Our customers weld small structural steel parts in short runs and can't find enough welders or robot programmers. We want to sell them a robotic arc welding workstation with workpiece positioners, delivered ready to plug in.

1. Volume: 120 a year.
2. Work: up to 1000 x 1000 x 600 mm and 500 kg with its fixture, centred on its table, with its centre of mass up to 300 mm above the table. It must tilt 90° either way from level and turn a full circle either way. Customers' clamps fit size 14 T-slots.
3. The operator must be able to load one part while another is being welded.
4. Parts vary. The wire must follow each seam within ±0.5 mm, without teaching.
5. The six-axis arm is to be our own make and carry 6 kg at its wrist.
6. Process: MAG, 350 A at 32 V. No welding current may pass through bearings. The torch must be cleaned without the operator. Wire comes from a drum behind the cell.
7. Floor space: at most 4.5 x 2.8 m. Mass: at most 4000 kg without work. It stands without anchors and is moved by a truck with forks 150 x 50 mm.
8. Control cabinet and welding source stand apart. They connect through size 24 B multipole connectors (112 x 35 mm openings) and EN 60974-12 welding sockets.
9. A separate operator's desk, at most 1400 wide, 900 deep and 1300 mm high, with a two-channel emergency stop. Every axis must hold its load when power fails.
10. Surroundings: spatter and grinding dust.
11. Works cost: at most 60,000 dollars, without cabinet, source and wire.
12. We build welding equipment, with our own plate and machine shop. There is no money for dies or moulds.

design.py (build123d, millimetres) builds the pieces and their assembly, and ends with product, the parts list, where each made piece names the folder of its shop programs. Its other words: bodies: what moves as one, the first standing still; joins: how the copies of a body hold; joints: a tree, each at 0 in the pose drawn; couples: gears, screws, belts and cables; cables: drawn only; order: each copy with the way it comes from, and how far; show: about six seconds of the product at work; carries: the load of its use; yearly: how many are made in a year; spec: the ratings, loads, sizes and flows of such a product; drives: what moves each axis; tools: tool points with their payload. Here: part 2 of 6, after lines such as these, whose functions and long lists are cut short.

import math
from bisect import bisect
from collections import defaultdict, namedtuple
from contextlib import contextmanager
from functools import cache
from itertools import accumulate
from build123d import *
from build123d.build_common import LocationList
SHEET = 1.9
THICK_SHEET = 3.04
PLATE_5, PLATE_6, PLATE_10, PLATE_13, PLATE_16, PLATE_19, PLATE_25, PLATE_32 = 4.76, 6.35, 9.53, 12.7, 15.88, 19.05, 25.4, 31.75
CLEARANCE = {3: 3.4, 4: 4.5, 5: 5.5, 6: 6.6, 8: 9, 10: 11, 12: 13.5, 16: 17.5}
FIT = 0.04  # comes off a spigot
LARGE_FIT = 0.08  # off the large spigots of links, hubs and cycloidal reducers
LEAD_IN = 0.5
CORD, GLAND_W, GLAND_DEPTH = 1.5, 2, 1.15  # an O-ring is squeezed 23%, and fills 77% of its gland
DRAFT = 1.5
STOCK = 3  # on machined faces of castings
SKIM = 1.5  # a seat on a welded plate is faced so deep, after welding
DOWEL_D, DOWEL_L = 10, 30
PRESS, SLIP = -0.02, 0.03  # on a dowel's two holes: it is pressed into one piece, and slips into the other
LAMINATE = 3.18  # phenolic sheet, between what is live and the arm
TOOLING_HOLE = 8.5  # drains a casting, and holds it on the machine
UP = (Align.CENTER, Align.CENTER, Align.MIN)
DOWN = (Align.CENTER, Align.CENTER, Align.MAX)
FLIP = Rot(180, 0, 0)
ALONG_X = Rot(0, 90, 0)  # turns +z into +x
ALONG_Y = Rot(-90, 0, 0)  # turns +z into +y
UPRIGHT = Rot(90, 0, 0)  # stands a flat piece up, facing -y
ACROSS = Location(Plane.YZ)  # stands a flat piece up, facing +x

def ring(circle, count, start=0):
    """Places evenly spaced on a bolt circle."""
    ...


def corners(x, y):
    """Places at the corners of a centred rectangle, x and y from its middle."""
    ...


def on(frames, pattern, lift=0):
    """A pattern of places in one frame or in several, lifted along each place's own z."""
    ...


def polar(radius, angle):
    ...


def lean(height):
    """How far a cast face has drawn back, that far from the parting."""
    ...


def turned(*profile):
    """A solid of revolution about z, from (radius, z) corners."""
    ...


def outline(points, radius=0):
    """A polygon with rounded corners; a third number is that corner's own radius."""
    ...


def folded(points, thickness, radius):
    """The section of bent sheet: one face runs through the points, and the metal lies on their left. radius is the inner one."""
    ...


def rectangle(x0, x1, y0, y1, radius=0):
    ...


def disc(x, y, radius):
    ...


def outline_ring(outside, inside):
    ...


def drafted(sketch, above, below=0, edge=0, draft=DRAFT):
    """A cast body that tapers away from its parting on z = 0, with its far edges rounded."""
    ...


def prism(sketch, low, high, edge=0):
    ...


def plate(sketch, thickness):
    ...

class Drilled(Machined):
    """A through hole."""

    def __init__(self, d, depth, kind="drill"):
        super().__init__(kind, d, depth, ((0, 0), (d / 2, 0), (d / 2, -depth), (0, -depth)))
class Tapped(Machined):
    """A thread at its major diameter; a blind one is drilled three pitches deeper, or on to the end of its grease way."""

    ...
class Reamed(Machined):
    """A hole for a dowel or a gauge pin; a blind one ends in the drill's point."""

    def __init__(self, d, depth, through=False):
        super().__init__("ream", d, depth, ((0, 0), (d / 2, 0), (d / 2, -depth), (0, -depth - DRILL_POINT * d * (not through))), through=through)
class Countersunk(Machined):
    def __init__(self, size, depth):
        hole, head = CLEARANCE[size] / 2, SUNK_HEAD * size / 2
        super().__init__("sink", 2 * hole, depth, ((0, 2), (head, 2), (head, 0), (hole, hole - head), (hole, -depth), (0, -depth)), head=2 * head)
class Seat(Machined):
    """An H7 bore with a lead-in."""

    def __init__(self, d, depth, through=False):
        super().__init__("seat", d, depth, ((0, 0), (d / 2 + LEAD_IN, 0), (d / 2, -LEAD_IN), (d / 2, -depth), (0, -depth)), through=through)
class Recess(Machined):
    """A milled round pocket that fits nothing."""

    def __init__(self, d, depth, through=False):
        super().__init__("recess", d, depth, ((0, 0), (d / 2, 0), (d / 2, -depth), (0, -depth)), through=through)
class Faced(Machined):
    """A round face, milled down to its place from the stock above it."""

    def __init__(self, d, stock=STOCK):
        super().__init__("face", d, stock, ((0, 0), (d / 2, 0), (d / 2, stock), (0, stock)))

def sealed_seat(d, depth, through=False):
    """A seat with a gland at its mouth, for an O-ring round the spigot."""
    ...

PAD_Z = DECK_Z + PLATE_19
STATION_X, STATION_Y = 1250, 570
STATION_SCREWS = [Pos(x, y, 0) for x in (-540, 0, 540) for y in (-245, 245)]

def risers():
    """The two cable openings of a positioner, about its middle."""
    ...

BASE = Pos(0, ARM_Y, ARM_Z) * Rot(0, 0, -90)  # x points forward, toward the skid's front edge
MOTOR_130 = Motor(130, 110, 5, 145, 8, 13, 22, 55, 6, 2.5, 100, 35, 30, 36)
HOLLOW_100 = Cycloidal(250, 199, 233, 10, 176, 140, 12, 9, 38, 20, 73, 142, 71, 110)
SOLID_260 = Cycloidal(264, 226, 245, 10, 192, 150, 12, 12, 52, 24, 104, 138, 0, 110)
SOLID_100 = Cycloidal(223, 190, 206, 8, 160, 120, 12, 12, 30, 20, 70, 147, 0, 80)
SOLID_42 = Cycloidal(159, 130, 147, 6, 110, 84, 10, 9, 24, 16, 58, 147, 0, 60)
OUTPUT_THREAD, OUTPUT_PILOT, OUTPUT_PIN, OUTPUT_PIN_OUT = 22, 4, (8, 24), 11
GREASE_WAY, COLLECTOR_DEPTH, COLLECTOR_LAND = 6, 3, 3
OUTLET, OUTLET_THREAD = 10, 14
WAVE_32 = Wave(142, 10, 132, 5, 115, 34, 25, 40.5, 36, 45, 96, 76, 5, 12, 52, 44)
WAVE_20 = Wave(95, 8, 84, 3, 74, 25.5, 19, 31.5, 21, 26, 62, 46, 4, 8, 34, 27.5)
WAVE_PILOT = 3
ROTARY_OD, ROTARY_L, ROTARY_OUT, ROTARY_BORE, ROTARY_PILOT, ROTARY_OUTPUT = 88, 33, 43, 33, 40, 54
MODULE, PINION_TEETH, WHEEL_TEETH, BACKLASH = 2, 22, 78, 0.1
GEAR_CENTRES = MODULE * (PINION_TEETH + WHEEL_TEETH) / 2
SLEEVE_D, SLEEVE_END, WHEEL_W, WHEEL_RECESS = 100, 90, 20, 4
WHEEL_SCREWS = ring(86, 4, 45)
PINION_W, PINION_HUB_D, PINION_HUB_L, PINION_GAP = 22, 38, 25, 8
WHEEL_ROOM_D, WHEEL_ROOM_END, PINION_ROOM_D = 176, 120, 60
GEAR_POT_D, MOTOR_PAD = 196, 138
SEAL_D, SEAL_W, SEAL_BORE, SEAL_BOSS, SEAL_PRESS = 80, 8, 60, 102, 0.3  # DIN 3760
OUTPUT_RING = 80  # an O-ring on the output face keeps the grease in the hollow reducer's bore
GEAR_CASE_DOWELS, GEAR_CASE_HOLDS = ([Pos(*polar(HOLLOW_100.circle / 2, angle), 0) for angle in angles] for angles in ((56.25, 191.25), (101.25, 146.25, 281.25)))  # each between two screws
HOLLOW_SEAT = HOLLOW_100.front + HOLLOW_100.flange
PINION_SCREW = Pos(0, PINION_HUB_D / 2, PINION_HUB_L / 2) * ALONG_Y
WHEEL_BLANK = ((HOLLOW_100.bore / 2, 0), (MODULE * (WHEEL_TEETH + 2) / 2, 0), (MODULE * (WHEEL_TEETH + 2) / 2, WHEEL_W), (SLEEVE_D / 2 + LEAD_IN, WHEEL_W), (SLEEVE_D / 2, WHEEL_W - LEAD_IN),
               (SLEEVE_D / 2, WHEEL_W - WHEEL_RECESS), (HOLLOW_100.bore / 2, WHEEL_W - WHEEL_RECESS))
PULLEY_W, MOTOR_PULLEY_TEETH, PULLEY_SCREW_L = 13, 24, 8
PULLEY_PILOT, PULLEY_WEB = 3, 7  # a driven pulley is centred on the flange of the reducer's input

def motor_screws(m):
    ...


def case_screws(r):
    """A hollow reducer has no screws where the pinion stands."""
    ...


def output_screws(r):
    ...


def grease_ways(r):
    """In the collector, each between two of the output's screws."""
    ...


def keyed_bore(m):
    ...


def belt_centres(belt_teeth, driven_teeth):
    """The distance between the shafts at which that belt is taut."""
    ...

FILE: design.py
def gear_teeth(teeth):
    """An involute outline at 20 degrees, with a tooth on +x."""
    pitch = MODULE * teeth / 2
    base, tip, root = pitch * math.cos(math.radians(20)), pitch + MODULE, pitch - 1.25 * MODULE
    involute = lambda r: math.degrees(math.sqrt(max((r / base) ** 2 - 1, 0)) - math.acos(min(base / r, 1)))
    half = lambda r: 90 / teeth - math.degrees(BACKLASH / 2 / pitch) + involute(pitch) - involute(r)
    start = max(base, root + 0.6)
    foot = half(start) + math.degrees(0.4 / root)
    with BuildSketch() as tooth:
        with BuildLine():
            for side in (-1, 1):
                ThreePointArc(*[polar(r, side * half(r)) for r in (start, (start + tip) / 2, tip)])
                Polyline(polar(start, side * half(start)), polar(root, side * foot), (root - MODULE, 0))
            ThreePointArc(*[polar(tip, side * half(tip)) for side in (-1, 0, 1)])
        make_face()
    with BuildSketch() as shape:
        Circle(root)
        with PolarLocations(0, teeth):
            add(tooth.sketch)
    return shape.sketch


def make_pinion():
    with BuildPart() as pinion:
        add(prism(gear_teeth(PINION_TEETH), PINION_HUB_L, PINION_HUB_L + PINION_W))
        Cylinder(PINION_HUB_D / 2, PINION_HUB_L, align=UP)
        chamfer(pinion.edges().group_by(Axis.Z)[0], LEAD_IN)
        add(plate(keyed_bore(MOTOR_130), PINION_HUB_L + PINION_W), mode=Mode.SUBTRACT)
        Cone(MOTOR_130.shaft / 2 + LEAD_IN, MOTOR_130.shaft / 2 - LEAD_IN, 2 * LEAD_IN, align=UP, mode=Mode.SUBTRACT)
        with Locations(PINION_SCREW):
            Tapped(6, 9, through=True)
    return pinion.part


def make_centre_gear():
    with BuildPart() as wheel:
        add(plate(gear_teeth(WHEEL_TEETH), WHEEL_W))
        add(turned((0, 0), WHEEL_BLANK[0], *WHEEL_BLANK[:2:-1], (0, WHEEL_W)), mode=Mode.SUBTRACT)
        with Locations(on(FLIP, WHEEL_SCREWS)):
            Drilled(CLEARANCE[6], WHEEL_W - WHEEL_RECESS)
    return wheel.part


GEAR_CASE = Pos(0, 0, -HOLLOW_SEAT) * FLIP  # its joint face, from the reducer's output; z runs toward the motor
GEAR_CASE_H, GEAR_CASE_FLANGE, GEAR_CASE_BOSS = HOLLOW_100.motor - HOLLOW_SEAT, 24, 22
GEAR_CASE_SEAT, GEAR_CASE_HAUNCH = HOLLOW_100.length + 1 - HOLLOW_SEAT, 9  # the haunch at the pot's foot leaves 9 of metal over the seat's corner
WHEEL_ROOM_H = WHEEL_ROOM_END - HOLLOW_SEAT
GEAR_CASE_INLET = Pos(GEAR_CENTRES + MOTOR_PAD / 2 - 1, 35, WHEEL_ROOM_H - 11) * ALONG_X


def gear_case_body():
    """Closes the back of a hollow reducer and carries its motor; J1 and both tables have the same."""
    with BuildPart() as case:
        with Locations((0, 0, -STOCK)):
            add(drafted(disc(0, 0, HOLLOW_100.od / 2 + 4.5), GEAR_CASE_FLANGE + STOCK - 2))
            add(drafted(disc(0, 0, GEAR_POT_D / 2), WHEEL_ROOM_H + 10 + STOCK, edge=8))
            add(drafted(disc(0, 0, SEAL_BOSS / 2), GEAR_CASE_H + 2 * STOCK))
            add(drafted(rectangle(GEAR_CENTRES - MOTOR_PAD / 2, GEAR_CENTRES + MOTOR_PAD / 2, -MOTOR_PAD / 2, MOTOR_PAD / 2, 14), GEAR_CASE_H + 2 * STOCK))
            with Locations(case_screws(HOLLOW_100)):
                add(drafted(disc(0, 0, GEAR_CASE_BOSS / 2), GEAR_CASE_FLANGE + 2 * STOCK))
        with Locations((0, 0, GEAR_CASE_FLANGE - 2)):
            Cone(GEAR_POT_D / 2 + GEAR_CASE_HAUNCH, GEAR_POT_D / 2 - 2, GEAR_CASE_HAUNCH, align=UP)
    return case.part


def gear_case_room():
    pilot, step, room = HOLLOW_100.pilot / 2 - STOCK, GEAR_CASE_SEAT - STOCK, WHEEL_ROOM_D / 2
    with BuildPart() as core:
        add(turned((0, -STOCK), (pilot, -STOCK), (pilot, step), (room, step), (room - 1.5, WHEEL_ROOM_H - 4), (room - 5.5, WHEEL_ROOM_H), (0, WHEEL_ROOM_H)))
        add(prism(rectangle(GEAR_CENTRES - 50, GEAR_CENTRES + MOTOR_PAD / 2 - 11, 11 - MOTOR_PAD / 2, MOTOR_PAD / 2 - 11, 12), step, WHEEL_ROOM_H, 4))  # under the motor's pad
    return core.part


def make_gear_case():
    seat = MOTOR_130.pilot_l + 1
    with BuildPart() as case:
        add(gear_case_body())
        add(gear_case_room(), mode=Mode.SUBTRACT)
        split(bisect_by=Plane.XY, keep=Keep.TOP)
        split(bisect_by=Plane.XY.offset(GEAR_CASE_H), keep=Keep.BOTTOM)
        with Locations(FLIP):
            sealed_seat(HOLLOW_100.pilot, GEAR_CASE_SEAT)
            with Locations(case_screws(HOLLOW_100)):
                Drilled(CLEARANCE[10], GEAR_CASE_FLANGE + STOCK)
        with Locations(on(GEAR_CASE_DOWELS, FLIP)):
            Reamed(DOWEL_D + PRESS, GEAR_CASE_FLANGE, through=True)
        with Locations(on(Pos(), case_screws(HOLLOW_100), GEAR_CASE_FLANGE)):
            Faced(GEAR_CASE_BOSS + 1)
        with Locations((0, 0, GEAR_CASE_H)):
            Seat(SEAL_D, SEAL_W)
            with Locations((0, 0, -SEAL_W)):
                Recess(SEAL_BORE + 6, GEAR_CASE_H - WHEEL_ROOM_H - SEAL_W, through=True)
        with Locations((GEAR_CENTRES, 0, GEAR_CASE_H)):
            sealed_seat(MOTOR_130.pilot, seat)
            with Locations((0, 0, -seat)):
                Recess(PINION_ROOM_D, GEAR_CASE_H - WHEEL_ROOM_H - seat, through=True)
            with Locations(motor_screws(MOTOR_130)):
                Tapped(8, 14.5)
        with Locations(on(Pos(), GEAR_CASE_HOLDS, GEAR_CASE_FLANGE)):
            Drilled(TOOLING_HOLE, GEAR_CASE_FLANGE + STOCK, "hold")
        with Locations(GEAR_CASE_INLET):
            Tapped(8, 11, through=True)
    return case.part


def make_shaft_seal():
    rim, lip = (SEAL_D + SEAL_PRESS) / 2, SEAL_BORE / 2 - 0.4
    return turned((lip + 1, 0), (rim, 0), (rim, SEAL_W), (lip + 3, SEAL_W), (lip, 5))


def make_sealing_cap():
    rim = (SEAL_D + SEAL_PRESS) / 2
    return turned((0, 0), (rim, 0), (rim, SEAL_W), (rim - 2, SEAL_W), (rim - 2, 1.5), (0, 1.5))


def o_ring(bore):
    with BuildPart() as seal:
        Torus((bore + CORD) / 2, CORD / 2)
    return seal.part


# ---------------------------------------------------------------- positioner: origin in the middle of the tilt axis, x toward its drive

TILT_Z = 970  # at 90 degrees the corners of a 1000 square part pass 25 above the base plate
STATIONS = [Pos(-STATION_X, STATION_Y, TILT_Z) * Rot(0, 0, 180), Pos(STATION_X, STATION_Y, TILT_Z)]
BASE_PLATE = (1134, 542)
SOLE_Z = PAD_Z + PLATE_19 - TILT_Z
UPRIGHT_Z = SOLE_Z + PLATE_19
UPRIGHT_IN, UPRIGHT_OUT, UPRIGHT_HALF = 317, 505, 190
SHOULDER_Z, ROOF_Z, SHELL_BEND = 38, 142, 9.5
ROOF_HALF = UPRIGHT_HALF - (ROOF_Z - SHOULDER_Z)
UPRIGHT_MIDDLE = (UPRIGHT_IN + UPRIGHT_OUT) / 2
SOLE = (208, 472)
SOLE_SCREWS = on(Pos(UPRIGHT_MIDDLE, 0, 0), corners(70, 217))
SOLE_DOWELS = [Pos(UPRIGHT_MIDDLE, y, 0) for y in (-219, 219)]
ENDS = [Rot(0, 0, 0), Rot(0, 0, 180)]  # drive end, idler end
END_PLATE_SCREWS = [Pos(y, z, 0) for y in (-168, 168) for z in (-670, -450, -225, 0)]
HOOD_START, HOOD_END, HOOD_PLAY = 488, 652, 0.5
SHELL_SCREWS = [Pos(x, (UPRIGHT_HALF + ROOF_HALF) / 2, (SHOULDER_Z + ROOF_Z) / 2) * Rot(-45, 0, 0) for x in (-45, 45)]
SHELLS = on(Pos(UPRIGHT_MIDDLE, 0, 0), ENDS)
HOOD_SCREWS = on(SHELLS, SHELL_SCREWS)
WALL_BACK = UPRIGHT_IN + PLATE_19
TILT_DRIVE = Pos(WALL_BACK - SKIM - SOLID_260.front, 0, 0) * Rot(0, -90, 0) * Rot(0, 0, 180)
BEARING_SIDE, BEARING_BOLTS, BEARING_FLANGE, BEARING_BORE = 175, corners(71.5, 71.5), 20, 60  # UCF212
BEARING_SEAT = ENDS[1] * Pos(WALL_BACK, 0, 0) * ACROSS
BEARING_START, BEARING_L, BEARING_RING = 3.6, 65.1, 75.6
JOURNAL_R, BEARING_FLOAT = (BEARING_BORE - FIT) / 2, 2  # the inner ring finds its own place along the journal, and is set there
BEARING_SCREW = Pos(0, JOURNAL_R + 10, BEARING_START + BEARING_L - 10) * ALONG_Y

CRADLE_HALF_L, CRADLE_HALF_W, CRADLE_BOTTOM, CRADLE_TOP = 252, 185, -152, 174
CRADLE_IN_W, CRADLE_IN_L, CRADLE_SEAT = CRADLE_HALF_W - PLATE_6, CRADLE_HALF_L - PLATE_19, CRADLE_HALF_L - SKIM
CRADLE_COVER_SCREWS = corners(CRADLE_HALF_L - PLATE_19 / 2, 120)
TURN_DRIVE = Pos(0, 0, CRADLE_TOP - PLATE_19 + SKIM + HOLLOW_100.front)
SPIGOT_D, SPIGOT_L = 70, 8
DRIVE_HUB_R, DRIVE_HUB_L = 103, WALL_BACK - SKIM - SOLID_260.front - CRADLE_SEAT
DRIVE_HUB = ((0, -SPIGOT_L), (SPIGOT_D / 2 - 1, -SPIGOT_L), ((SPIGOT_D - LARGE_FIT) / 2, 1 - SPIGOT_L), ((SPIGOT_D - LARGE_FIT) / 2, 0), (DRIVE_HUB_R - 1, 0), (DRIVE_HUB_R, 1),
             (DRIVE_HUB_R, DRIVE_HUB_L + OUTPUT_PILOT - 1), (DRIVE_HUB_R - 1, DRIVE_HUB_L + OUTPUT_PILOT),
             (SOLID_260.output / 2 + LEAD_IN, DRIVE_HUB_L + OUTPUT_PILOT), (SOLID_260.output / 2, DRIVE_HUB_L + OUTPUT_PILOT - LEAD_IN), (SOLID_260.output / 2, DRIVE_HUB_L), (0, DRIVE_HUB_L))
TRUNNION_R, TRUNNION_BORE, TRUNNION_FLANGE, TRUNNION_SCREWS = 65, 40, 20, ring(102, 4, 45)
TRUNNION_SHOULDER = WALL_BACK + BEARING_START - CRADLE_SEAT - BEARING_FLOAT
TRUNNION_L = TRUNNION_SHOULDER + BEARING_L + 2 * BEARING_FLOAT
TRUNNION = ((TRUNNION_BORE / 2 + 2, -SPIGOT_L), (SPIGOT_D / 2 - 1, -SPIGOT_L), ((SPIGOT_D - LARGE_FIT) / 2, 1 - SPIGOT_L), ((SPIGOT_D - LARGE_FIT) / 2, 0), (TRUNNION_R - 1, 0), (TRUNNION_R, 1),
            (TRUNNION_R, TRUNNION_FLANGE - 1), (TRUNNION_R - 1, TRUNNION_FLANGE), (37, TRUNNION_FLANGE),
            (35, TRUNNION_FLANGE + 2), (35, TRUNNION_SHOULDER), (JOURNAL_R, TRUNNION_SHOULDER), (JOURNAL_R, TRUNNION_L - 1), (JOURNAL_R - 1, TRUNNION_L),
            (TRUNNION_BORE / 2 + 2, TRUNNION_L), (TRUNNION_BORE / 2, TRUNNION_L - 2), (TRUNNION_BORE / 2, 2 - SPIGOT_L))
ADAPTER_L = SOLID_260.motor - SOLID_260.front - SOLID_260.flange
ADAPTER_CUP = SOLID_260.length - SOLID_260.front - SOLID_260.flange + 2
MOTOR_ADAPTER = ((MOTOR_130.pilot / 2, GLAND_DEPTH + LEAD_IN), (MOTOR_130.pilot / 2 + LEAD_IN, GLAND_DEPTH), (MOTOR_130.pilot / 2 + GLAND_W, GLAND_DEPTH), (MOTOR_130.pilot / 2 + GLAND_W, 0),
                 (SOLID_260.od / 2 - 1, 0), (SOLID_260.od / 2, 1), (SOLID_260.od / 2, ADAPTER_L - 1), (SOLID_260.od / 2 - 1, ADAPTER_L),
                 (SOLID_260.pilot / 2 + GLAND_W, ADAPTER_L), (SOLID_260.pilot / 2 + GLAND_W, ADAPTER_L - GLAND_DEPTH), (SOLID_260.pilot / 2 + LEAD_IN, ADAPTER_L - GLAND_DEPTH), (SOLID_260.pilot / 2, ADAPTER_L - GLAND_DEPTH - LEAD_IN),
                 (SOLID_260.pilot / 2, ADAPTER_L - ADAPTER_CUP), (MOTOR_130.pilot / 2, ADAPTER_L - ADAPTER_CUP))
ADAPTER_INLET = FLIP * Pos(0, 80, 0)
DRIVE_HUB_DRAIN = Pos(0, 0, DRIVE_HUB_L) * grease_ways(SOLID_260)[0]
DRIVE_HUB_OUTLET = DRIVE_HUB_DRAIN * Pos(DRIVE_HUB_R - grease_ways(SOLID_260)[0].position.length, 0, -DRIVE_HUB_L / 2) * ALONG_X  # low on its rim
# The square stop pin meets a buffer at 90.4 degrees and lands flat on its block at 91.5, where the table is still 226 from the base plate and 17 from the uprights.
STOP_RADIUS, STOP_ANGLE, STOP_PIN, STOP_PIN_L, STOP_BLOCK, STOP_BLOCK_L = 120, 91.5, 50.8, 52, 63.5, 58
STOP_BLOCKS = [Rot(side * STOP_ANGLE, 0, 0) * Pos(UPRIGHT_IN - STOP_BLOCK_L / 2, -side * (STOP_PIN + STOP_BLOCK) / 2, STOP_RADIUS) * Rot(-90 * side, 0, 0) for side in (-1, 1)]
BUFFER_D, BUFFER_H, BUFFER_STUD, BUFFER_POCKET = 25, 20, 18, (30, 17.5)
BUFFER = Pos(-6, 0, STOP_BLOCK / 2)
GAUGE_PIN, TILT_GAUGE, TURN_GAUGE = 10, Pos(0, -120, 0), Pos(*polar(155, 157.5), 0)  # at an axis's zero, a pin goes through both of its holes
BRUSH, BRUSH_SCREWS, BRUSH_LEAD = Pos(-200, -135, CRADLE_TOP), [Pos(0, y, 0) for y in (-28, 28)], (-210, -60)

TABLE_D, TABLE_HUB_D, INSULATOR, INSULATOR_BORE = 1000, 400, 7.94, 200
HUB_Z = TURN_DRIVE.position.Z - OUTPUT_PILOT
TABLE_Z = HUB_Z + PLATE_19 + INSULATOR
TABLE_SCREWS, TABLE_DOWELS = ring(350, 8), ring(300, 2, 67.5)
TABLE_DOWEL, TABLE_DOWEL_IN = (16, 32), 10  # of glass epoxy
TABLE_DOWEL_OUT = INSULATOR + TABLE_DOWEL_IN
# A table's screws are tightened to 45 N m. Their 25 kN each press with 70 MPa on glass epoxy that bears 350, and hold 5200 N m by friction.
Bush = namedtuple("Bush", "screw d length collar collar_h")
TABLE_BUSH, SMALL_BUSH = Bush(10, 13, 14, 28, 2), Bush(6, 8, 8, 14, 1.5)
THICK_WASHER, TABLE_COUNTERBORE = (10.5, 25, 4), (30, 19)  # DIN 7349: bore, outside, thickness
TABLE_CAP_SINK, TABLE_CAP_GRIP, TABLE_CHAMFER = 0.5, 0.6, 3
HUB_NOTCH_R, HUB_NOTCH_W, HUB_OUTLET_Z = 130, 44, 11  # the plug of the grease outlet is reached from the side, under the table
TABLE_HUB_DRAIN = Pos(0, 0, OUTPUT_PILOT) * grease_ways(HOLLOW_100)[0] * FLIP
TABLE_HUB_OUTLET = TABLE_HUB_DRAIN * Pos(HUB_NOTCH_R - grease_ways(HOLLOW_100)[0].position.length, 0, OUTPUT_PILOT - HUB_OUTLET_Z) * ALONG_X
T_SLOTS, T_START, T_NECK, T_HEAD, T_DEPTH, T_HEAD_H = 8, 215, 14.287, 24, 18, 9  # they take DIN 508 nuts of size 14
TABLE_RINGS, RING_GROOVE = (400, 800), (3.969, 1)


def gable(inset, bottom=UPRIGHT_Z):
    """The corners of an upright's outline, from the right foot over the roof to the left one."""
    slide = inset * math.tan(math.radians(22.5))
    right = [(UPRIGHT_HALF - inset, bottom), (UPRIGHT_HALF - inset, SHOULDER_Z - slide), (ROOF_HALF - slide, ROOF_Z - inset)]
    return right + [(-y, z) for y, z in right[::-1]]


def gable_outline(inset, radius, bottom=UPRIGHT_Z):
    return outline([(y, z, 0 if z == bottom else radius) for y, z in gable(inset, bottom)])


def make_base_plate():
    with BuildPart() as base:
        with BuildSketch():
            RectangleRounded(*BASE_PLATE, 5)
            add(risers(), mode=Mode.SUBTRACT)
        extrude(amount=PLATE_19)
        with Locations(on(Pos(), STATION_SCREWS, PLATE_19)):
            Countersunk(12, PLATE_19)
        with Locations(on(ENDS, SOLE_SCREWS, PLATE_19)):
            Tapped(12, PLATE_19, through=True)
        with Locations(on(ENDS, SOLE_DOWELS, PLATE_19)):
            Reamed(DOWEL_D + PRESS, PLATE_19, through=True)
    return base.part


def make_upright_sole():
    """Its underside is faced after welding."""
    with BuildPart() as sole:
        with BuildSketch():
            with Locations((UPRIGHT_MIDDLE, 0)):
                RectangleRounded(*SOLE, 3)
            add(risers(), mode=Mode.SUBTRACT)
        extrude(amount=PLATE_19)
        with Locations(on(Pos(), SOLE_SCREWS, PLATE_19)):
            Countersunk(12, PLATE_19)
        with Locations(on(SOLE_DOWELS, FLIP)):
            Reamed(DOWEL_D + SLIP, PLATE_19, through=True)
    return sole.part


def make_idler_shell():
    """Side, slope and half the roof; two make an upright."""
    with BuildPart() as shell:
        with BuildSketch(Plane.YZ):
            add(folded([*gable(0)[:3], (0, ROOF_Z)], PLATE_6, SHELL_BEND))
        extrude(amount=(UPRIGHT_OUT - UPRIGHT_IN) / 2, both=True)
    return shell.part


def make_drive_shell():
    with BuildPart() as shell:
        add(make_idler_shell())
        with Locations(SHELL_SCREWS):
            Tapped(6, PLATE_6, through=True)
    return shell.part


WALL_HOLDS = [Pos(y, z, 0) for y in (-140, 140) for z in (-130, -420)]


def skimmed_seat(flange, spigot):
    """In a welded plate: the face for that flange, and the bore for its spigot."""
    Recess(flange + 2, SKIM)
    with Locations((0, 0, -SKIM)):
        Seat(spigot, PLATE_19 - SKIM, through=True)


def make_drive_wall():
    with BuildPart() as wall:
        add(plate(gable_outline(PLATE_6, SHELL_BEND), PLATE_19))
        with Locations((0, 0, PLATE_19)):
            skimmed_seat(SOLID_260.od, SOLID_260.pilot)
            with Locations(on(Pos(), case_screws(SOLID_260), -SKIM)):
                Tapped(10, PLATE_19 - SKIM, through=True)
            with Locations(WALL_HOLDS):
                Drilled(TOOLING_HOLE, PLATE_19, "hold")
    return wall.part


def make_idler_wall():
    with BuildPart() as wall:
        with BuildSketch():
            add(gable_outline(PLATE_6, SHELL_BEND))
            Circle(40, mode=Mode.SUBTRACT)
        extrude(amount=PLATE_19)
        with Locations(on(Pos(), BEARING_BOLTS, PLATE_19)):
            Tapped(16, PLATE_19, through=True)
        with Locations(on(Pos(), TILT_GAUGE, PLATE_19)):
            Reamed(GAUGE_PIN + SLIP, PLATE_19, through=True)
    return wall.part


def make_upright_frame():
    with BuildPart() as frame:
        with BuildSketch():
            add(gable_outline(PLATE_6, SHELL_BEND))
            add(gable_outline(38, 15, UPRIGHT_Z + 25), mode=Mode.SUBTRACT)
            Circle(SOLID_260.od / 2 + 2, mode=Mode.SUBTRACT)  # the reducer goes in here
            Rectangle(ROOF_HALF, ROOF_Z, align=(Align.CENTER, Align.MIN), mode=Mode.SUBTRACT)
        extrude(amount=PLATE_6)
        with Locations(on(Pos(), END_PLATE_SCREWS, PLATE_6)):
            Tapped(6, PLATE_6, through=True)
    return frame.part


def make_end_plate():
    with BuildPart() as cover:
        with BuildSketch():
            add(gable_outline(0, SHELL_BEND + PLATE_6, UPRIGHT_Z + 2))
            with Locations(END_PLATE_SCREWS):
                Circle(CLEARANCE[6] / 2, mode=Mode.SUBTRACT)
        extrude(amount=THICK_SHEET)
    return cover.part


def make_hood():
    """Both sides and the gable end, bent from one blank; the roof is welded on."""
    half, top = UPRIGHT_HALF + HOOD_PLAY + SHEET, SHOULDER_Z + HOOD_PLAY
    with BuildPart() as hood:
        with BuildSketch(Plane.XY.offset(UPRIGHT_Z + 2)):
            add(folded([(HOOD_START, -half), (HOOD_END, -half), (HOOD_END, half), (HOOD_START, half)], SHEET, SHEET))
        extrude(amount=top - UPRIGHT_Z - 2 - 2 * SHEET)
        with BuildSketch(Plane.YZ.offset(HOOD_END - SHEET)):
            add(gable_outline(0, SHELL_BEND + PLATE_6, 0))
            Rectangle(2 * (half - 2 * SHEET), 3 * ROOF_Z, mode=Mode.INTERSECT)
        extrude(amount=SHEET)
    return hood.part


def make_hood_roof():
    with BuildPart() as roof:
        with BuildSketch(Plane.YZ.offset(UPRIGHT_IN)):
            add(folded(gable(-SHEET)[1:5], SHEET, SHELL_BEND + PLATE_6))
        extrude(amount=HOOD_END - UPRIGHT_IN)
        with Locations(HOOD_SCREWS):
            Cylinder(CLEARANCE[6] / 2, 4 * SHEET, mode=Mode.SUBTRACT)
    return roof.part


def make_stop_block():
    with BuildPart() as block:
        Box(STOP_BLOCK_L, STOP_BLOCK, STOP_BLOCK)
        with Locations(BUFFER):
            Recess(*BUFFER_POCKET)
            with Locations((0, 0, -BUFFER_POCKET[1])):
                Tapped(6, BUFFER_STUD + 2)
    return block.part


def make_stop_pin():
    return plate(rectangle(-STOP_PIN / 2, STOP_PIN / 2, -STOP_PIN / 2, STOP_PIN / 2), STOP_PIN_L)


def make_tilt_buffer():
    """A rubber buffer with one M6 stud."""
    return turned((0, -BUFFER_STUD), (3, -BUFFER_STUD), (3, 0), (BUFFER_D / 2, 0), (BUFFER_D / 2, BUFFER_H - 2), (BUFFER_D / 2 - 2, BUFFER_H), (0, BUFFER_H))


CRADLE_HOLDS = corners(140, 110)


def cradle_wall(flange):
    """Both walls are faced and bored in line on the welded cradle."""
    with BuildPart() as wall:
        add(plate(rectangle(-CRADLE_IN_W, CRADLE_IN_W, CRADLE_BOTTOM, CRADLE_TOP - PLATE_19), PLATE_19))
        with Locations((0, 0, PLATE_19)):
            skimmed_seat(flange, SPIGOT_D)
            with Locations(CRADLE_HOLDS):
                Drilled(TOOLING_HOLE, PLATE_19, "hold")
        with Locations([Pos(place.position.Y, CRADLE_BOTTOM, PLATE_19 / 2) * UPRIGHT for place in CRADLE_COVER_SCREWS[:2]]):
            Tapped(6, 12)
    return wall.part


def make_cradle_drive_wall():
    with BuildPart() as wall:
        add(cradle_wall(2 * DRIVE_HUB_R))
        with Locations(on(Rot(0, 0, 90), output_screws(SOLID_260), PLATE_19 - SKIM)):
            Drilled(CLEARANCE[12], PLATE_19 - SKIM)
    return wall.part

def make_cradle_idler_wall():
    with BuildPart() as wall:
        add(cradle_wall(2 * TRUNNION_R))
        with Locations(on(Pos(), TRUNNION_SCREWS, PLATE_19 - SKIM)):
            Tapped(10, PLATE_19 - SKIM, through=True)
        with Locations(on(Pos(), TILT_GAUGE, PLATE_19)):
            Reamed(GAUGE_PIN + SLIP, PLATE_19, through=True)
    return wall.part


def make_cradle_side():
    return plate(rectangle(-CRADLE_HALF_L, CRADLE_HALF_L, CRADLE_BOTTOM, CRADLE_TOP), PLATE_6)


def make_cradle_top():
    with BuildPart() as top:
        with BuildSketch():
            Rectangle(2 * CRADLE_HALF_L, 2 * CRADLE_IN_W)
            with Locations((BRUSH_LEAD[0], BRUSH_LEAD[1] - 7)):
                SlotOverall(46, 28, rotation=90, mode=Mode.SUBTRACT)
        extrude(amount=PLATE_19)
        with Locations(FLIP):
            skimmed_seat(HOLLOW_100.od, HOLLOW_100.pilot)
            with Locations(on(Pos(), case_screws(HOLLOW_100), -SKIM)):
                Tapped(10, PLATE_19 - SKIM, through=True)
            with Locations(CRADLE_HOLDS):
                Drilled(TOOLING_HOLE, PLATE_19, "hold")
        with Locations(TURN_GAUGE * FLIP):
            Reamed(GAUGE_PIN + SLIP, PLATE_19, through=True)
        with Locations(on(Pos(0, 0, PLATE_19 - CRADLE_TOP) * BRUSH, BRUSH_SCREWS)):
            Tapped(6, 12)
    return top.part


def make_cradle_cover():
    with BuildPart() as cover:
        with BuildSketch():
            RectangleRounded(2 * CRADLE_HALF_L, 2 * CRADLE_HALF_W, 2)
            with Locations(CRADLE_COVER_SCREWS):
                Circle(CLEARANCE[6] / 2, mode=Mode.SUBTRACT)
        extrude(amount=THICK_SHEET)
    return cover.part


def grease_outlet(drain, outlet, size=OUTLET, thread_l=OUTLET_THREAD):
    """A hole down from the reducer's collector, and the cross hole from the plug that meets it."""
    corner = (drain.inverse() * outlet).position
    with Locations(outlet):
        Tapped(size, thread_l, way=corner.X + 2)
    with Locations(drain):
        Drilled(GREASE_WAY, -corner.Z)


def make_drive_hub():
    with BuildPart() as hub:
        add(turned(*DRIVE_HUB))
        with Locations(on(FLIP, output_screws(SOLID_260))):
            Drilled(CLEARANCE[12], DRIVE_HUB_L)
        grease_outlet(DRIVE_HUB_DRAIN, DRIVE_HUB_OUTLET)
    return hub.part


def make_trunnion():
    with BuildPart() as trunnion:
        add(turned(*TRUNNION))
        with Locations(on(FLIP, TRUNNION_SCREWS)):
            Drilled(CLEARANCE[10], TRUNNION_FLANGE)
    return trunnion.part


def make_motor_adapter():
    with BuildPart() as adapter:
        add(turned(*MOTOR_ADAPTER))
        with Locations(on(FLIP, case_screws(SOLID_260))):
            Drilled(CLEARANCE[10], ADAPTER_L)
        with Locations(on(FLIP, motor_screws(MOTOR_130))):
            Tapped(8, 14.5)
        with Locations(ADAPTER_INLET):
            Tapped(8, ADAPTER_L - ADAPTER_CUP, through=True)
    return adapter.part


def make_bearing_unit_housing():
    with BuildPart() as housing:
        with BuildSketch():
            RectangleRounded(BEARING_SIDE, BEARING_SIDE, 16)
            with Locations(BEARING_BOLTS):
                Circle(9.5, mode=Mode.SUBTRACT)
        extrude(amount=BEARING_FLANGE)
        with Locations((0, 0, BEARING_FLANGE)):
            Cone(67.5, 62.5, 28, align=UP)
        add(turned((0, 0), (50, 0), (50, 15.5), (37.85, 15.5), (37.85, 42.5), (50, 42.5), (50, 48), (0, 48)), mode=Mode.SUBTRACT)
    return housing.part


def make_bearing_unit_inner_ring():
    with BuildPart() as race:
        add(prism(outline_ring(BEARING_RING, BEARING_BORE), BEARING_START, BEARING_START + BEARING_L))
        with Locations(BEARING_SCREW):
            Cylinder(5, 12, align=DOWN, mode=Mode.SUBTRACT)
    return race.part


def make_earth_brush():
    """A sprung brass-graphite brush in its holder, on an insulating foot."""
    with BuildPart() as holder:
        with BuildSketch():
            RectangleRounded(40, 76, 5)
            with Locations(BRUSH_SCREWS):
                Circle(CLEARANCE[6] / 2, mode=Mode.SUBTRACT)
        extrude(amount=7)
        Box(38, 40, 32, align=UP)
        Box(32, 32, TABLE_Z - CRADLE_TOP, align=UP)
    return holder.part


def make_table_hub():
    with BuildPart() as hub:
        with BuildSketch():
            Circle(TABLE_HUB_D / 2)
            with Locations(Rot(0, 0, 180 / HOLLOW_100.output_screws)):
                add(rectangle(HUB_NOTCH_R, TABLE_HUB_D, -HUB_NOTCH_W / 2, HUB_NOTCH_W / 2, 8), mode=Mode.SUBTRACT)
        extrude(amount=PLATE_19)
        grease_outlet(TABLE_HUB_DRAIN, TABLE_HUB_OUTLET)
        with Locations(FLIP):
            Seat(HOLLOW_100.output, OUTPUT_PILOT)
            with Locations((0, 0, -OUTPUT_PILOT)):
                Recess(OUTPUT_RING + 2 * GLAND_W, GLAND_DEPTH)
        with Locations(on(Pos(), output_screws(HOLLOW_100), PLATE_19)):
            Countersunk(12, PLATE_19 - OUTPUT_PILOT)
        with Locations(on(Pos(), TABLE_SCREWS, PLATE_19)):
            Tapped(10, PLATE_19, through=True)
        with Locations(on(Pos(), TABLE_DOWELS, PLATE_19)):
            Reamed(TABLE_DOWEL[0] + PRESS, PLATE_19, through=True)
        with Locations(on(Pos(), TURN_GAUGE, PLATE_19)):
            Reamed(GAUGE_PIN + SLIP, PLATE_19, through=True)
    return hub.part


def make_table_insulator():
    with BuildPart() as sheet:
        add(plate(outline_ring(TABLE_HUB_D, INSULATOR_BORE), INSULATOR))
        with Locations(on(Pos(), TABLE_SCREWS, INSULATOR)):
            Drilled(TABLE_BUSH.d, INSULATOR)
        with Locations(on(Pos(), TABLE_DOWELS, INSULATOR)):
            Drilled(TABLE_DOWEL[0] + 0.5, INSULATOR)
    return sheet.part


def make_table():
    """Both faces are machined. The earth brush runs on the underside, which is masked from the blacking and greased with contact grease."""
    run = TABLE_D / 2 - T_START
    with BuildPart() as table:
        Cylinder(TABLE_D / 2, PLATE_25, align=UP)
        chamfer(table.edges().group_by(Axis.Z)[-1], TABLE_CHAMFER)
        for width, height in ((T_NECK, T_DEPTH), (T_HEAD, T_HEAD_H)):
            with BuildSketch(Plane.XY.offset(PLATE_25 - T_DEPTH)):
                with PolarLocations(T_START + run, T_SLOTS):
                    SlotCenterToCenter(2 * run, width)
            extrude(amount=height, mode=Mode.SUBTRACT)
        for diameter in TABLE_RINGS:
            add(prism(outline_ring(diameter + RING_GROOVE[0], diameter - RING_GROOVE[0]), PLATE_25 - RING_GROOVE[1], PLATE_25), mode=Mode.SUBTRACT)
        with Locations(on(Pos(), TABLE_SCREWS, PLATE_25)):
            Recess(*TABLE_COUNTERBORE)
            Drilled(TABLE_BUSH.d, PLATE_25)
        with Locations(on(TABLE_DOWELS, FLIP)):
            Seat(TABLE_DOWEL[0] + 2 * SLIP, TABLE_DOWEL_IN + 2)
    return table.part


def insulating_bush(b):
    bore, shank = b.screw / 2 + 0.1, (b.d - 0.1) / 2
    return turned((bore, b.collar_h), (b.collar / 2, b.collar_h), (b.collar / 2, 0), (shank, 0), (shank, -b.length), (bore, -b.length))


def make_table_cap():
    """Keeps spatter and dust off the insulation: it fills a counterbore round the screw's head, down to the washer. z = 0 is the table's face"""
    rim, head, foot = (TABLE_COUNTERBORE[0] + TABLE_CAP_GRIP) / 2, (CAP_HEAD[TABLE_BUSH.screw] - TABLE_CAP_GRIP) / 2, TABLE_BUSH.collar_h + THICK_WASHER[2] - TABLE_COUNTERBORE[1]
    return turned((0, -TABLE_CAP_SINK), (rim, -TABLE_CAP_SINK), (rim, foot + 2), (rim - 1, foot), (head + 1, foot), (head, foot + 1), (head, foot + TABLE_BUSH.screw), (0, foot + TABLE_BUSH.screw))


def make_thick_washer():
    bore, outside, thickness = THICK_WASHER
    return plate(outline_ring(outside, bore), thickness)


# ---------------------------------------------------------------- arm: in each link's frame x runs along it and z along its joint

J2_OUT, J2_UP, UPPER_ARM_L, J4_OFFSET, FOREARM_L, FLANGE_L = 160, 500, 770, 220, 1010, 105
LEAN_BACK, FOREARM_RISE, WRIST_DROP = 13, 2.5, 10.5
TURRET = BASE * UPRIGHT
UPPER_ARM = TURRET * Pos(J2_OUT, J2_UP, 0) * Rot(0, 0, 90 + LEAN_BACK)
ELBOW = UPPER_ARM * Pos(UPPER_ARM_L, 0, 0) * Rot(0, 0, FOREARM_RISE - 90 - LEAN_BACK)
WRIST = ELBOW * Pos(FOREARM_L, J4_OFFSET, 0)
HAND = WRIST * Rot(0, 0, -WRIST_DROP)
FLANGE = HAND * Pos(FLANGE_L, 0, 0)

ARM_FOOT, ARM_FOOT_H, DRUM_R, DRUM_H, DRUM_WALL = 350, 21, 185, 160, 11
BOX_BACK, BOX_HALF, BOX_H, BOX_WINDOW = -300, 130, 112, (212, 70)
J1_Z, J1_HUB_R, J1_HUB_UNDER, DRUM_DECK = 105, 96, 84, (88, 98)
BASE_DRAINS = ring(280, 4, 45)
CABLE_TUBE_D, CABLE_TUBE_BORE, CABLE_TUBE_COLLAR, CABLE_TUBE_L = SEAL_BORE, 52, (OUTPUT_RING + 2 * GLAND_W, 3), 150
CABLE_TUBE = ((CABLE_TUBE_BORE / 2 + 1.5, -CABLE_TUBE_COLLAR[1]), ((CABLE_TUBE_COLLAR[0] - LARGE_FIT) / 2, -CABLE_TUBE_COLLAR[1]), ((CABLE_TUBE_COLLAR[0] - LARGE_FIT) / 2, -GLAND_DEPTH),
              (OUTPUT_RING / 2, -GLAND_DEPTH), (OUTPUT_RING / 2, 0), (CABLE_TUBE_D / 2, 0), (CABLE_TUBE_D / 2, CABLE_TUBE_L - 3),
              (CABLE_TUBE_D / 2 - 1, CABLE_TUBE_L), (CABLE_TUBE_BORE / 2 + 1.5, CABLE_TUBE_L), (CABLE_TUBE_BORE / 2, CABLE_TUBE_L - 1.5), (CABLE_TUBE_BORE / 2, 1.5 - CABLE_TUBE_COLLAR[1]))
J1_CLAMP_Z = J1_Z + CABLE_TUBE_L + 3  # the turret grips the cables here; they twist in the 1.3 m that hang below
J1_HOLDER_FOOT, J1_HOLDER_SCREWS = 8, [Pos(x, 0, PLATE_16 / 2) * ALONG_Y for x in (-70, -54)]
BASE_CLAMP, BASE_CLAMP_SCREWS, BOX_FLOOR = Pos(-225, -18, 0), [Pos(0, y, 0) * FLIP for y in (-18, 18)], 10
BASE_EARTH = Rot(0, 0, 230) * Pos(45, 0, J1_HUB_UNDER) * FLIP  # on the bare underside of the hub
BASE_LUMP, TURRET_LUMP = DRUM_R + 11, 222
J1_STOP_R, J1_DOG_W, J1_DOG_TOP, J1_BUMPER_D = 203, 30, DRUM_H - 2, 36  # a bumper under the turret meets the dog at 171 degrees
BACK_FACE = Pos(BOX_BACK, 0, 57) * Rot(0, 0, 180) * ACROSS
BACK_PLATE, BACK_SCREWS = (246, 100), corners(114, 42)
BACK_PLUG, BATTERY_BOARD = Pos(48, 0, 0), Pos(-66, 0, 0)
BATTERY_HATCH, BATTERY_LID, BATTERY_LID_SCREWS = (76, 68), (84, 92), [Pos(0, y, 0) for y in (-40, 40)]  # the board comes out on its lid, and the connector plate stays on
BATTERY_BOARD_SIZE, BATTERY_POSTS, BOARD_T, STANDOFF_L, STANDOFF_STUD = (72, 64), corners(32, 28), 1.6, 10, 5
CELL_HOLDERS, HOLDER_PEGS = [Pos(0, y, 0) for y in (9.5, -9.5)], [Pos(-23.25, 6, 0), Pos(23.25, -6, 0)]  # Keystone 2460, for AA cells
VALVE, VALVE_SCREWS, VALVE_HOLE = Pos(-266, -102, BOX_H), [Pos(x, 0, 0) for x in (-22, 22)], 28

TURRET_UNDER = J1_Z + HOLLOW_SEAT
TURRET_R, TURRET_DECK, WING, CAST_WALL = 208, 203, 185, 10
J1_DRIVE = Pos(0, J1_Z, 0) * UPRIGHT * Rot(0, 0, -90)
J1_DRAIN, J1_OUTLET_SIZE, J1_OUTLET_RIB, J1_OUTLET_Z = UPRIGHT * J1_DRIVE * grease_ways(HOLLOW_100)[0] * FLIP, 16, 25, (J1_Z + J1_HUB_UNDER) / 2  # J1 drains through a rib to the drum's wall
J1_OUTLET = J1_DRAIN * Pos(DRUM_R - lean(J1_OUTLET_Z - J1_OUTLET_SIZE) - grease_ways(HOLLOW_100)[0].position.length, 0, J1_OUTLET_Z - J1_Z) * ALONG_X
J1_MOTOR_Y, J1_FLANGE_Y, J1_POT_Y = J1_Z + HOLLOW_100.motor, TURRET_UNDER + GEAR_CASE_FLANGE, J1_Z + WHEEL_ROOM_END + 13
J1_RECESS_D, MOTOR_WINDOW, CABLE_EXIT_D = 262, MOTOR_PAD + 6, 84
SADDLE = ((96, 236, 16), (-56, 304, 30), (-165, 304, 22))
TOWER, TOWER_SIDES = (-194, -107, 358), (62, 26)
COLUMN_BACK, COLUMN_FRONT, COLUMN_NOSE, COLUMN_SIDES = 104, 190, (262, 405), (50, 100)
BRIDGE_BACK, BRIDGE_SIDE = 60, 66
TURRET_SOLE = 60  # in front of this the deck is solid down to the underside, and ties the column to the J1 ring
OUTER_DECK = 28  # beyond the column, on the side of the motors, it is cored to this thickness
SILL_BACK, SILL_FRONT, SILL_TOP, SILL_RUN_OUT, SILL_SIDE = 94, 126, 220, 270, 58  # the column's back wall stands on a sill, which takes three of the J1 screws
WING_RIB, WING_RIB_H = ((-90, 175), (-72, 175), (8, 250), (-10, 250)), 7
COLUMN_BOSS, COLUMN_BOSS_R = (126, TURRET_DECK + 6, 122), 24  # the middle of its end
COLUMN_BOSS_CORE = 22  # it is cored from below
J2_BARREL_R, BARREL_FACE, BARREL_BACK, MOTOR_WALL, MOTOR_SEAT_D = 128, 104, 29, 18, 154
BARREL_SEAM, BARREL_STEP = 66, 2
OUTPUT_W = 112  # both reducers' output faces, from the arm's middle plane
J2_DRIVE = Pos(J2_OUT, J2_UP, OUTPUT_W) * Rot(0, 0, -90)
J3_DRIVE = Pos(0, 0, OUTPUT_W) * Rot(0, 0, 180)
TURRET_DRAINS = [Pos(x, TURRET_DECK + 2, z) * ALONG_Y for x, z in ((-112, -122), (98, -136), (112, 140))]
TURRET_EYE = Pos(-125, SADDLE[1][1] - lean(160), 160) * Rot(DRAFT, 0, 0) * ALONG_Y
J2_INLET = Pos(J2_OUT + 95, J2_UP, -BARREL_BACK) * FLIP  # for grease
J3_INLET = J3_DRIVE * Pos(0, 66, -SOLID_42.motor) * FLIP  # for grease
ELBOW_EARTH = J3_DRIVE * Pos(66, 0, -SOLID_42.motor) * FLIP * Rot(0, 0, 90)  # on the bare seat of the motor

# Upper arm: x along it, y outward along the joints, z forward. Rows: x, inner and outer face, back and front.
UPPER_ARM_ROWS = [(-111, 107, 150, -111, 111), (10, 107, 154, -110, 110), (80, 107, 174, -100, 104), (150, 107, 211, -85, 93), (220, 107, 220, -72, 83), (400, 107, 221, -74, 71),
                  (590, 107, 222, -74, 62), (670, 107, 190, -76, 68), (755, 107, 144, -83, 83), (855, 107, 138, -85, 85)]
UPPER_ARM_FULLNESS, UPPER_ARM_WALL = 7, 8
# The screws' seats in the two pockets. J1's peak torque puts 1660 N m across the shoulder and 700 across the elbow, and about 40 MPa into the rims of each.
SHOULDER_FLOOR, ELBOW_FLOOR, FLOOR_STOCK = 144, 128, 2
UPPER_ARM_HUBS = ((0, SOLID_100, SHOULDER_FLOOR), (UPPER_ARM_L, SOLID_42, ELBOW_FLOOR))
UPPER_ARM_OUTLETS = [Pos(x, floor + FLOOR_STOCK, 0) * ALONG_Y for x, _, floor in UPPER_ARM_HUBS]  # for grease; they also hold the casting on the machine
CLAMP_FLOOR, CLAMP_RIB_W = SHOULDER_FLOOR + FLOOR_STOCK, 20
HARNESS_D, WELDING_CABLE_D, HARNESS_W, WELDING_CABLE_W = 18, 20, 170, 190  # both cross the J2 and J3 axes this far from the arm's middle plane
HARNESS_CLAMPS, CLAMP_SCREW, CLAMP_FOOT = [Pos(x, CLAMP_FLOOR, 0) * ALONG_Y for x in (140, 630)], Pos(0, 22, 0), 7
CLAMP_BOSSES, CLAMP_BOSS_STOCK = [Pos(x, 233, 0) * ALONG_Y for x in (198, 548)], 4  # on the side, faced for cable clamps
FRONT_ROOT, LIFTING_BOSS, WEDGE_PAD, WEDGE_PAD_TOP = 40, (575, 158, 76), ((275, 165), (345, 147), (345, 183)), 86  # on the front
TOP_LUG, TOP_LUG_HOLES = (840, 880, 111, 131), [Pos(868, 131 - lean(z), z) * ALONG_Y for z in (-12, 12)]
LOWER_POCKET, UPPER_POCKET = (82, 165, 50), (60, 606, 52)  # radius at the hub, end along the arm, half width there

ELBOW_BARREL_R, ELBOW_BOX, ELBOW_SIDES, ELBOW_WALL = 93, (12, 168, 122, 290), (140, 70), 7
FEED_PAD_R, FEED_PAD_H, FEED_PAD_FOOT = (76, 74), 60, 4  # inside the barrel: at the motor's wall, and at the reducer's ring
NECK_R, J4_SEAT = 72, 195
ELBOW_RAIL, ELBOW_RAIL_H = (57, 117), 11
ELBOW_WEB = ((-20, -88), (66, -62), (190, 150), (20, 150), (-50, 60))
WEB_WINDOW, ELBOW_BOSSES, ELBOW_BOSS_H = ((97, 26), (127, 81), (77, 68)), [Pos(36, 223, 0), Pos(67, 137, 0)], 10
ELBOW_SPOT = Pos(129, ELBOW_BOX[3] - lean(81), 81) * ALONG_Y
FEEDER_SHELF, SHELF_BACK = 152, -78
J4_DRIVE = Pos(J4_SEAT, J4_OFFSET, 0) * ALONG_X
J4_PULLEY_TEETH, J4_BELT_TEETH, J4_PULLEY_HUB = 40, 66, 3
J4_BELT_X = J4_SEAT - WAVE_32.length + PULLEY_PILOT - J4_PULLEY_HUB - PULLEY_W / 2
MOTOR_PULLEY_Z = 12  # from the motor's flange
J4_MOTOR = Pos(J4_BELT_X - PULLEY_W / 2 - MOTOR_PULLEY_Z, J4_OFFSET, belt_centres(J4_BELT_TEETH, J4_PULLEY_TEETH)) * ALONG_X
PLATE_EAR, PLATE_SLIDE = 43, 4
PLATE_PAD_D, PLATE_PAD_H, PLATE_PAD_PITCH = 16, 2.5, 20  # a motor plate lies on pads, which are faced square to its reducer's seat
J4_EARS = [Pos(0, y, 0) for y in (-PLATE_EAR, PLATE_EAR)]
J4_PADS = on(J4_MOTOR * Pos(0, 0, PLATE_6) * FLIP, on(J4_EARS, [Pos(), Pos(-PLATE_PAD_PITCH, 0, 0)]))
ELBOW_BACK = Pos(ELBOW_BOX[0], 222, (ELBOW_SIDES[0] - ELBOW_SIDES[1]) / 2) * Rot(0, -90, 0)  # x runs along the joint, y up
ELBOW_WINDOW, ELBOW_COVER, ELBOW_COVER_SCREWS = (172, 114), (196, 124), corners(92, 42)
TORCH_HOLE, TORCH_HOLE_D = Pos(-35, 20, 0), 34
JUNCTION, JUNCTION_SIZE, JUNCTION_SCREWS, JUNCTION_WINDOW = Pos(-34, -31, 0), (100, 40, 30), [Pos(x, 0, 0) for x in (-44, 44)], (76, 34)
COVER_EARTH = Pos(55, -40, 0) * FLIP * Rot(0, 0, 180)  # inside the cover
SHELF_SCREWS = [Pos(x, FEEDER_SHELF, z) * ALONG_Y for x in (-60, -15) for z in (-22, 22)]
FEEDER = Pos(-165, FEEDER_SHELF + PLATE_6 + LAMINATE, 0)
FEEDER_SCREWS, FEEDER_THREAD, FEEDER_SOCKET = [Pos(x, 0, z) * UPRIGHT for x in (-42, 42) for z in (-22, 18)], 15, Pos(78, 92, 0)

FOREARM_R, FOREARM_WALL, FOREARM_BORE, SKIRT_R, SKIRT, ROOT_WALL = 65, 7, 94, 81, (-18, 24), 11
LUG_FRONT = 30
FOREARM_LUG_HOLES = [Pos(x, y, LUG_FRONT - lean(x)) for x, y in ((8, 81), (74, 76))]
NOSE_BACK, SOCKET_D, SOCKET_L = -415, 118, 5
FLANGE_R, FLANGE_T, FLANGE_RELIEF, SOCKET_RING = 76, 10, 4, 16  # the wrist housing is piloted, dowelled and screwed to the forearm's flange
FOREARM = J4_DRIVE * Pos(0, 0, WAVE_32.out)
FOREARM_SHOULDER = FOREARM_L + NOSE_BACK - J4_SEAT - WAVE_32.out
NOSE_R, NOSE_TAPER, NOSE_TIP, NOSE_MOUTH = 68, -335, -262, 36
SOCKET_SCREWS, SOCKET_PIN = ring(141, 8, 22.5), Pos(70.5, 0, 0)
SOCKET = Pos(NOSE_BACK, 0, 0) * ALONG_X
Liner = namedtuple("Liner", "d bore collar collar_h length")
J4_LINER, J5_LINER = Liner(34, 31, 52, 2, 82), Liner(19, 16, 32, 2, 66.5)

WRIST_R, SIDE_TOP, SIDE_BOTTOM, SIDE_BACK, SIDE_NEAR = 52, (-225, 106), (-235, -16), -412, 15
J5_SEAT, TRAY_RIM, TRAY_WALL, COVER_TOP = 54, 84, 10, 120
MOTOR_BOX = (-385, -220, 22, 112, -95)  # back, front, bottom, top, far side
J5_DRIVE = Pos(0, 0, J5_SEAT) * FLIP
J5_PULLEY_TEETH, J5_BELT_TEETH, J5_BELT_ANGLE = 32, 152, 168.5
J5_BELT = Rot(0, 0, J5_BELT_ANGLE) * Pos(0, 0, J5_SEAT + WAVE_20.length - PULLEY_PILOT + PULLEY_W / 2)
J5_MOTOR = Pos(*polar(belt_centres(J5_BELT_TEETH, J5_PULLEY_TEETH), J5_BELT_ANGLE), J5_BELT.position.Z - PULLEY_W / 2 - MOTOR_PULLEY_Z)
J5_EARS = [Pos(x, 0, 0) for x in (-PLATE_EAR, PLATE_EAR)]
J5_PADS = on(J5_MOTOR, on(J5_EARS, [Pos(0, k * PLATE_PAD_PITCH, 0) for k in (-1, 0, 1)]))
GUARD_POST_L, GUARD_R, GUARD_L, GUARD_POSTS = 15, 30, 125, [Pos(x, -10, 0) for x in (60, 110)]  # a sheet between the J5 pulley and the J6 motor's lead
GUARD = Rot(0, 0, J5_BELT_ANGLE) * Pos(0, 0, TRAY_RIM + GUARD_POST_L)
# The leads of the three wrist motors are bundles of loose robot cores in a braided sleeve. That of J6 is gripped only in the forearm's clamp and in the wrist body,
# and slides in its clip: J5's 120 degrees twist 0.6 m of it, at 200 degrees a metre.
LEAD_D, WRIST_LEAD_D, CLIP_BORE, CLIP_T = 5, 8, 10, 1.1

# The wrist body is an L, open at its side: the torch cable runs through the middle of J5 and on through the hollow J6 reducer.
BODY_SIDES, BODY_ROOM, BODY_WALL, BODY_BORE, BODY_RELIEF = (16, J5_SEAT - WAVE_20.out + WAVE_PILOT), 64, 8, 21, (30, 3)
# The J6 motor's lead is laid, with its plug on, in an open slot, where the cap squeezes a slit bush round it
LEAD_ANGLE, LEAD_SLOT, LEAD_BUSH_L, LEAD_BUSH_GRIP = -67.5, 12, 12, 0.6
BODY_LEAD = Rot(0, 0, LEAD_ANGLE) * Pos(0, 0, BODY_SIDES[0] + LEAD_SLOT / 2)
J5_OUTPUT_TURN = Rot(0, 0, 180 / WAVE_20.output_screws)  # the lead passes between two of its screws
CAP_R, CAP_SCREWS = 47, [Pos(*polar(42, angle - LEAD_ANGLE), 0) for angle in (-35, 35, 180)]
J6_SEAT, J6_WALL, J6_HALF = FLANGE_L - ROTARY_OUT, 14, ROTARY_OD / 2
J6_DRIVE = Pos(J6_SEAT, 0, 0) * ALONG_X
J6_WALL_OUTLINE = ((-J6_HALF, -J6_HALF, 6), (18.5, -J6_HALF), (18.5, -12, 5), (J6_HALF, -12), (J6_HALF, J6_HALF, 40), (-J6_HALF, J6_HALF, 6))  # notched for the motor
SWIVEL_D, SWIVEL_BACK, SWIVEL_END, SWIVEL_FLAT, SWIVEL_SOCKET, SWIVEL_SCREW_L = 31, -55, 30, 14.5, (22, 20), 25  # along the tool, from its flange
# The socket lies deep in a trumpet, which lets the torch cable begin its bend inside J6: R100 at the ends of J5, R120 at 105 degrees, R140 at 90
TRUMPET_L, TRUMPET_R = 40, 100
SWIVEL_SCREW = Pos(0, 0, -J6_WALL / 2) * Rot(0, 0, 15) * Pos(SWIVEL_FLAT, 0, 0) * ALONG_X  # its tip, on the swivel's flat

HOLDER_L, HOLDER_W, HOLDER_UNDER, HOLDER_TOP, HOLDER_BORE, HOLDER_WALL = 180, 72, -32, 30, 50, 8
HOLDER_SIDE = ((-WAVE_PILOT, HOLDER_UNDER), (HOLDER_L, HOLDER_UNDER, 4), (HOLDER_L, HOLDER_TOP, 4), (132, HOLDER_TOP, 12), (22, 42, 12), (-WAVE_PILOT, 42))
SIDE_WINDOW, TOP_WINDOW = (75, 90, 18), (78, 70, 24)  # middle, length, width
TORCH_SLOT, TORCH_SLOT_DEPTH = (HOLDER_L, 160, 28), 14  # in the underside
TORCH_SCREWS = [Pos(x, HOLDER_UNDER, z) * UPRIGHT for x in (40, 140) for z in (-27, 27)]
# The torch's ceramic dowel and diamond pin stand proud of its foot, and are drawn by their threads; the torch then slides off along J6
TORCH_PINS, TORCH_PIN, TORCH_PIN_OUT, PULL_THREAD = [Pos(x, HOLDER_UNDER, z) * UPRIGHT for x, z in ((58, 27), (122, -27))], (8, 24), 13, (3, 8)
TORCH_FOOT, TORCH_FORK, TORCH_SLOPE = (30, 150, -35, 35), 87, 30
TORCH_PAD, TORCH_Y, NECK_START, NECK_BEND, WIRE_TIP = 6, -54, 220, (509, -157), (574, -249)
SENSOR_ARM_W, SENSOR_KNEE, SENSOR_SLOPE = 38, (200, 76), 31
SENSOR_ARM_SCREWS = [Pos(152, HOLDER_TOP, z) * ALONG_Y for z in (-10, 10)]
SENSOR_ARM_PINS = [Pos(x, HOLDER_TOP, z) * ALONG_Y for x, z in ((143, -13), (171, 13))]
SENSOR = Pos(*SENSOR_KNEE, 0) * Rot(0, 0, -SENSOR_SLOPE) * Pos(168, PLATE_6, 0)
SENSOR_SIZE, SENSOR_SCREWS = (112, 70, 52), [Pos(x, 0, 0) * UPRIGHT for x in (-30, 30)]
SENSOR_PINS = [Pos(18 * side, 0, -12 * side) * ALONG_Y for side in (-1, 1)]


def section(x, y0, y1, z0, z1, n, slope):
    """A rounded outline across x, widest at z = 0, that leans in from there by the draft."""
    y, half, edges = (y0 + y1) / 2, (y1 - y0) / 2, []
    for high in (z1, z0):
        inward = min(slope * abs(high), 0.6 * half)
        turns = [k * math.pi / 400 for k in range(401)]
        rise = [abs(math.sin(t)) ** (2 / n) if 0 < k < 400 else 0 for k, t in enumerate(turns)]
        fine = [Vector(x, y + (half - inward * r) * math.copysign(abs(math.cos(t)) ** (2 / n), math.cos(t)), high * r) for t, r in zip(turns, rise)]
        run = [0, *accumulate((b - a).length for a, b in zip(fine, fine[1:]))]
        spots = [(bisect(run, s := run[-1] * k / 16) - 1, s) for k in range(1, 16)]
        points = [fine[0], *(fine[i] + (fine[i + 1] - fine[i]) * ((s - run[i]) / (run[i + 1] - run[i])) for i, s in spots), fine[-1]]
        ways = [Vector(0, -inward, way * high).normalized() * (run[-1] / 16) for way in (1, -1)]
        edges.append(Edge.make_spline(points, ways, parameters=list(range(17)), scale=False))
    return Wire(edges)


def barrel_end(row, radius):
    """Rows that close a link's end, round about y."""
    x, y0, y1, z0, z1 = row
    return [(x + radius * (1 - math.sqrt(1 - f * f)), y0, y1, z0 * f, z1 * f) for f in (0.12, 0.2, 0.3, 0.4, 0.5, 0.6, 0.7, 0.8, 0.87, 0.93, 0.97, 0.99, 1)]


def even(rows, count):
    """Rows at even steps, on curves that pass through the given ones and never overshoot them."""
    steps = [math.hypot(b[0] - a[0], max(abs(v - u) for u, v in zip(a[1:], b[1:]))) for a, b in zip(rows, rows[1:])]
    rates = [[(v - u) / h for u, v in zip(a, b)] for a, b, h in zip(rows, rows[1:], steps)]
    slopes = [rates[0], *([2 * p * q / (p + q) if p * q > 0 else 0 for p, q in zip(a, b)] for a, b in zip(rates, rates[1:])), rates[-1]]
    out = []
    for i in range(count):
        s, k = i * sum(steps) / (count - 1), 0
        while k < len(steps) - 1 and s > steps[k]:
            s, k = s - steps[k], k + 1
        t, h = s / steps[k], steps[k]
        out.append([(1 + 2 * t) * (1 - t) ** 2 * a + t * (1 - t) ** 2 * h * p + t * t * (3 - 2 * t) * b + t * t * (t - 1) * h * q for a, b, p, q in zip(rows[k], rows[k + 1], slopes[k], slopes[k + 1])])
    return out


def sculpted(rows, count):
    return Solid.make_loft([section(*row, UPPER_ARM_FULLNESS, math.tan(math.radians(DRAFT))) for row in even(rows, count)])


def outlet_rib():
    """From the hub to the drum's wall, about the mouth of J1's grease outlet."""
    return rectangle(J1_HUB_R - DRUM_R - 8, -4, -J1_OUTLET_RIB / 2 - 1, J1_OUTLET_RIB / 2 + 1, 4)
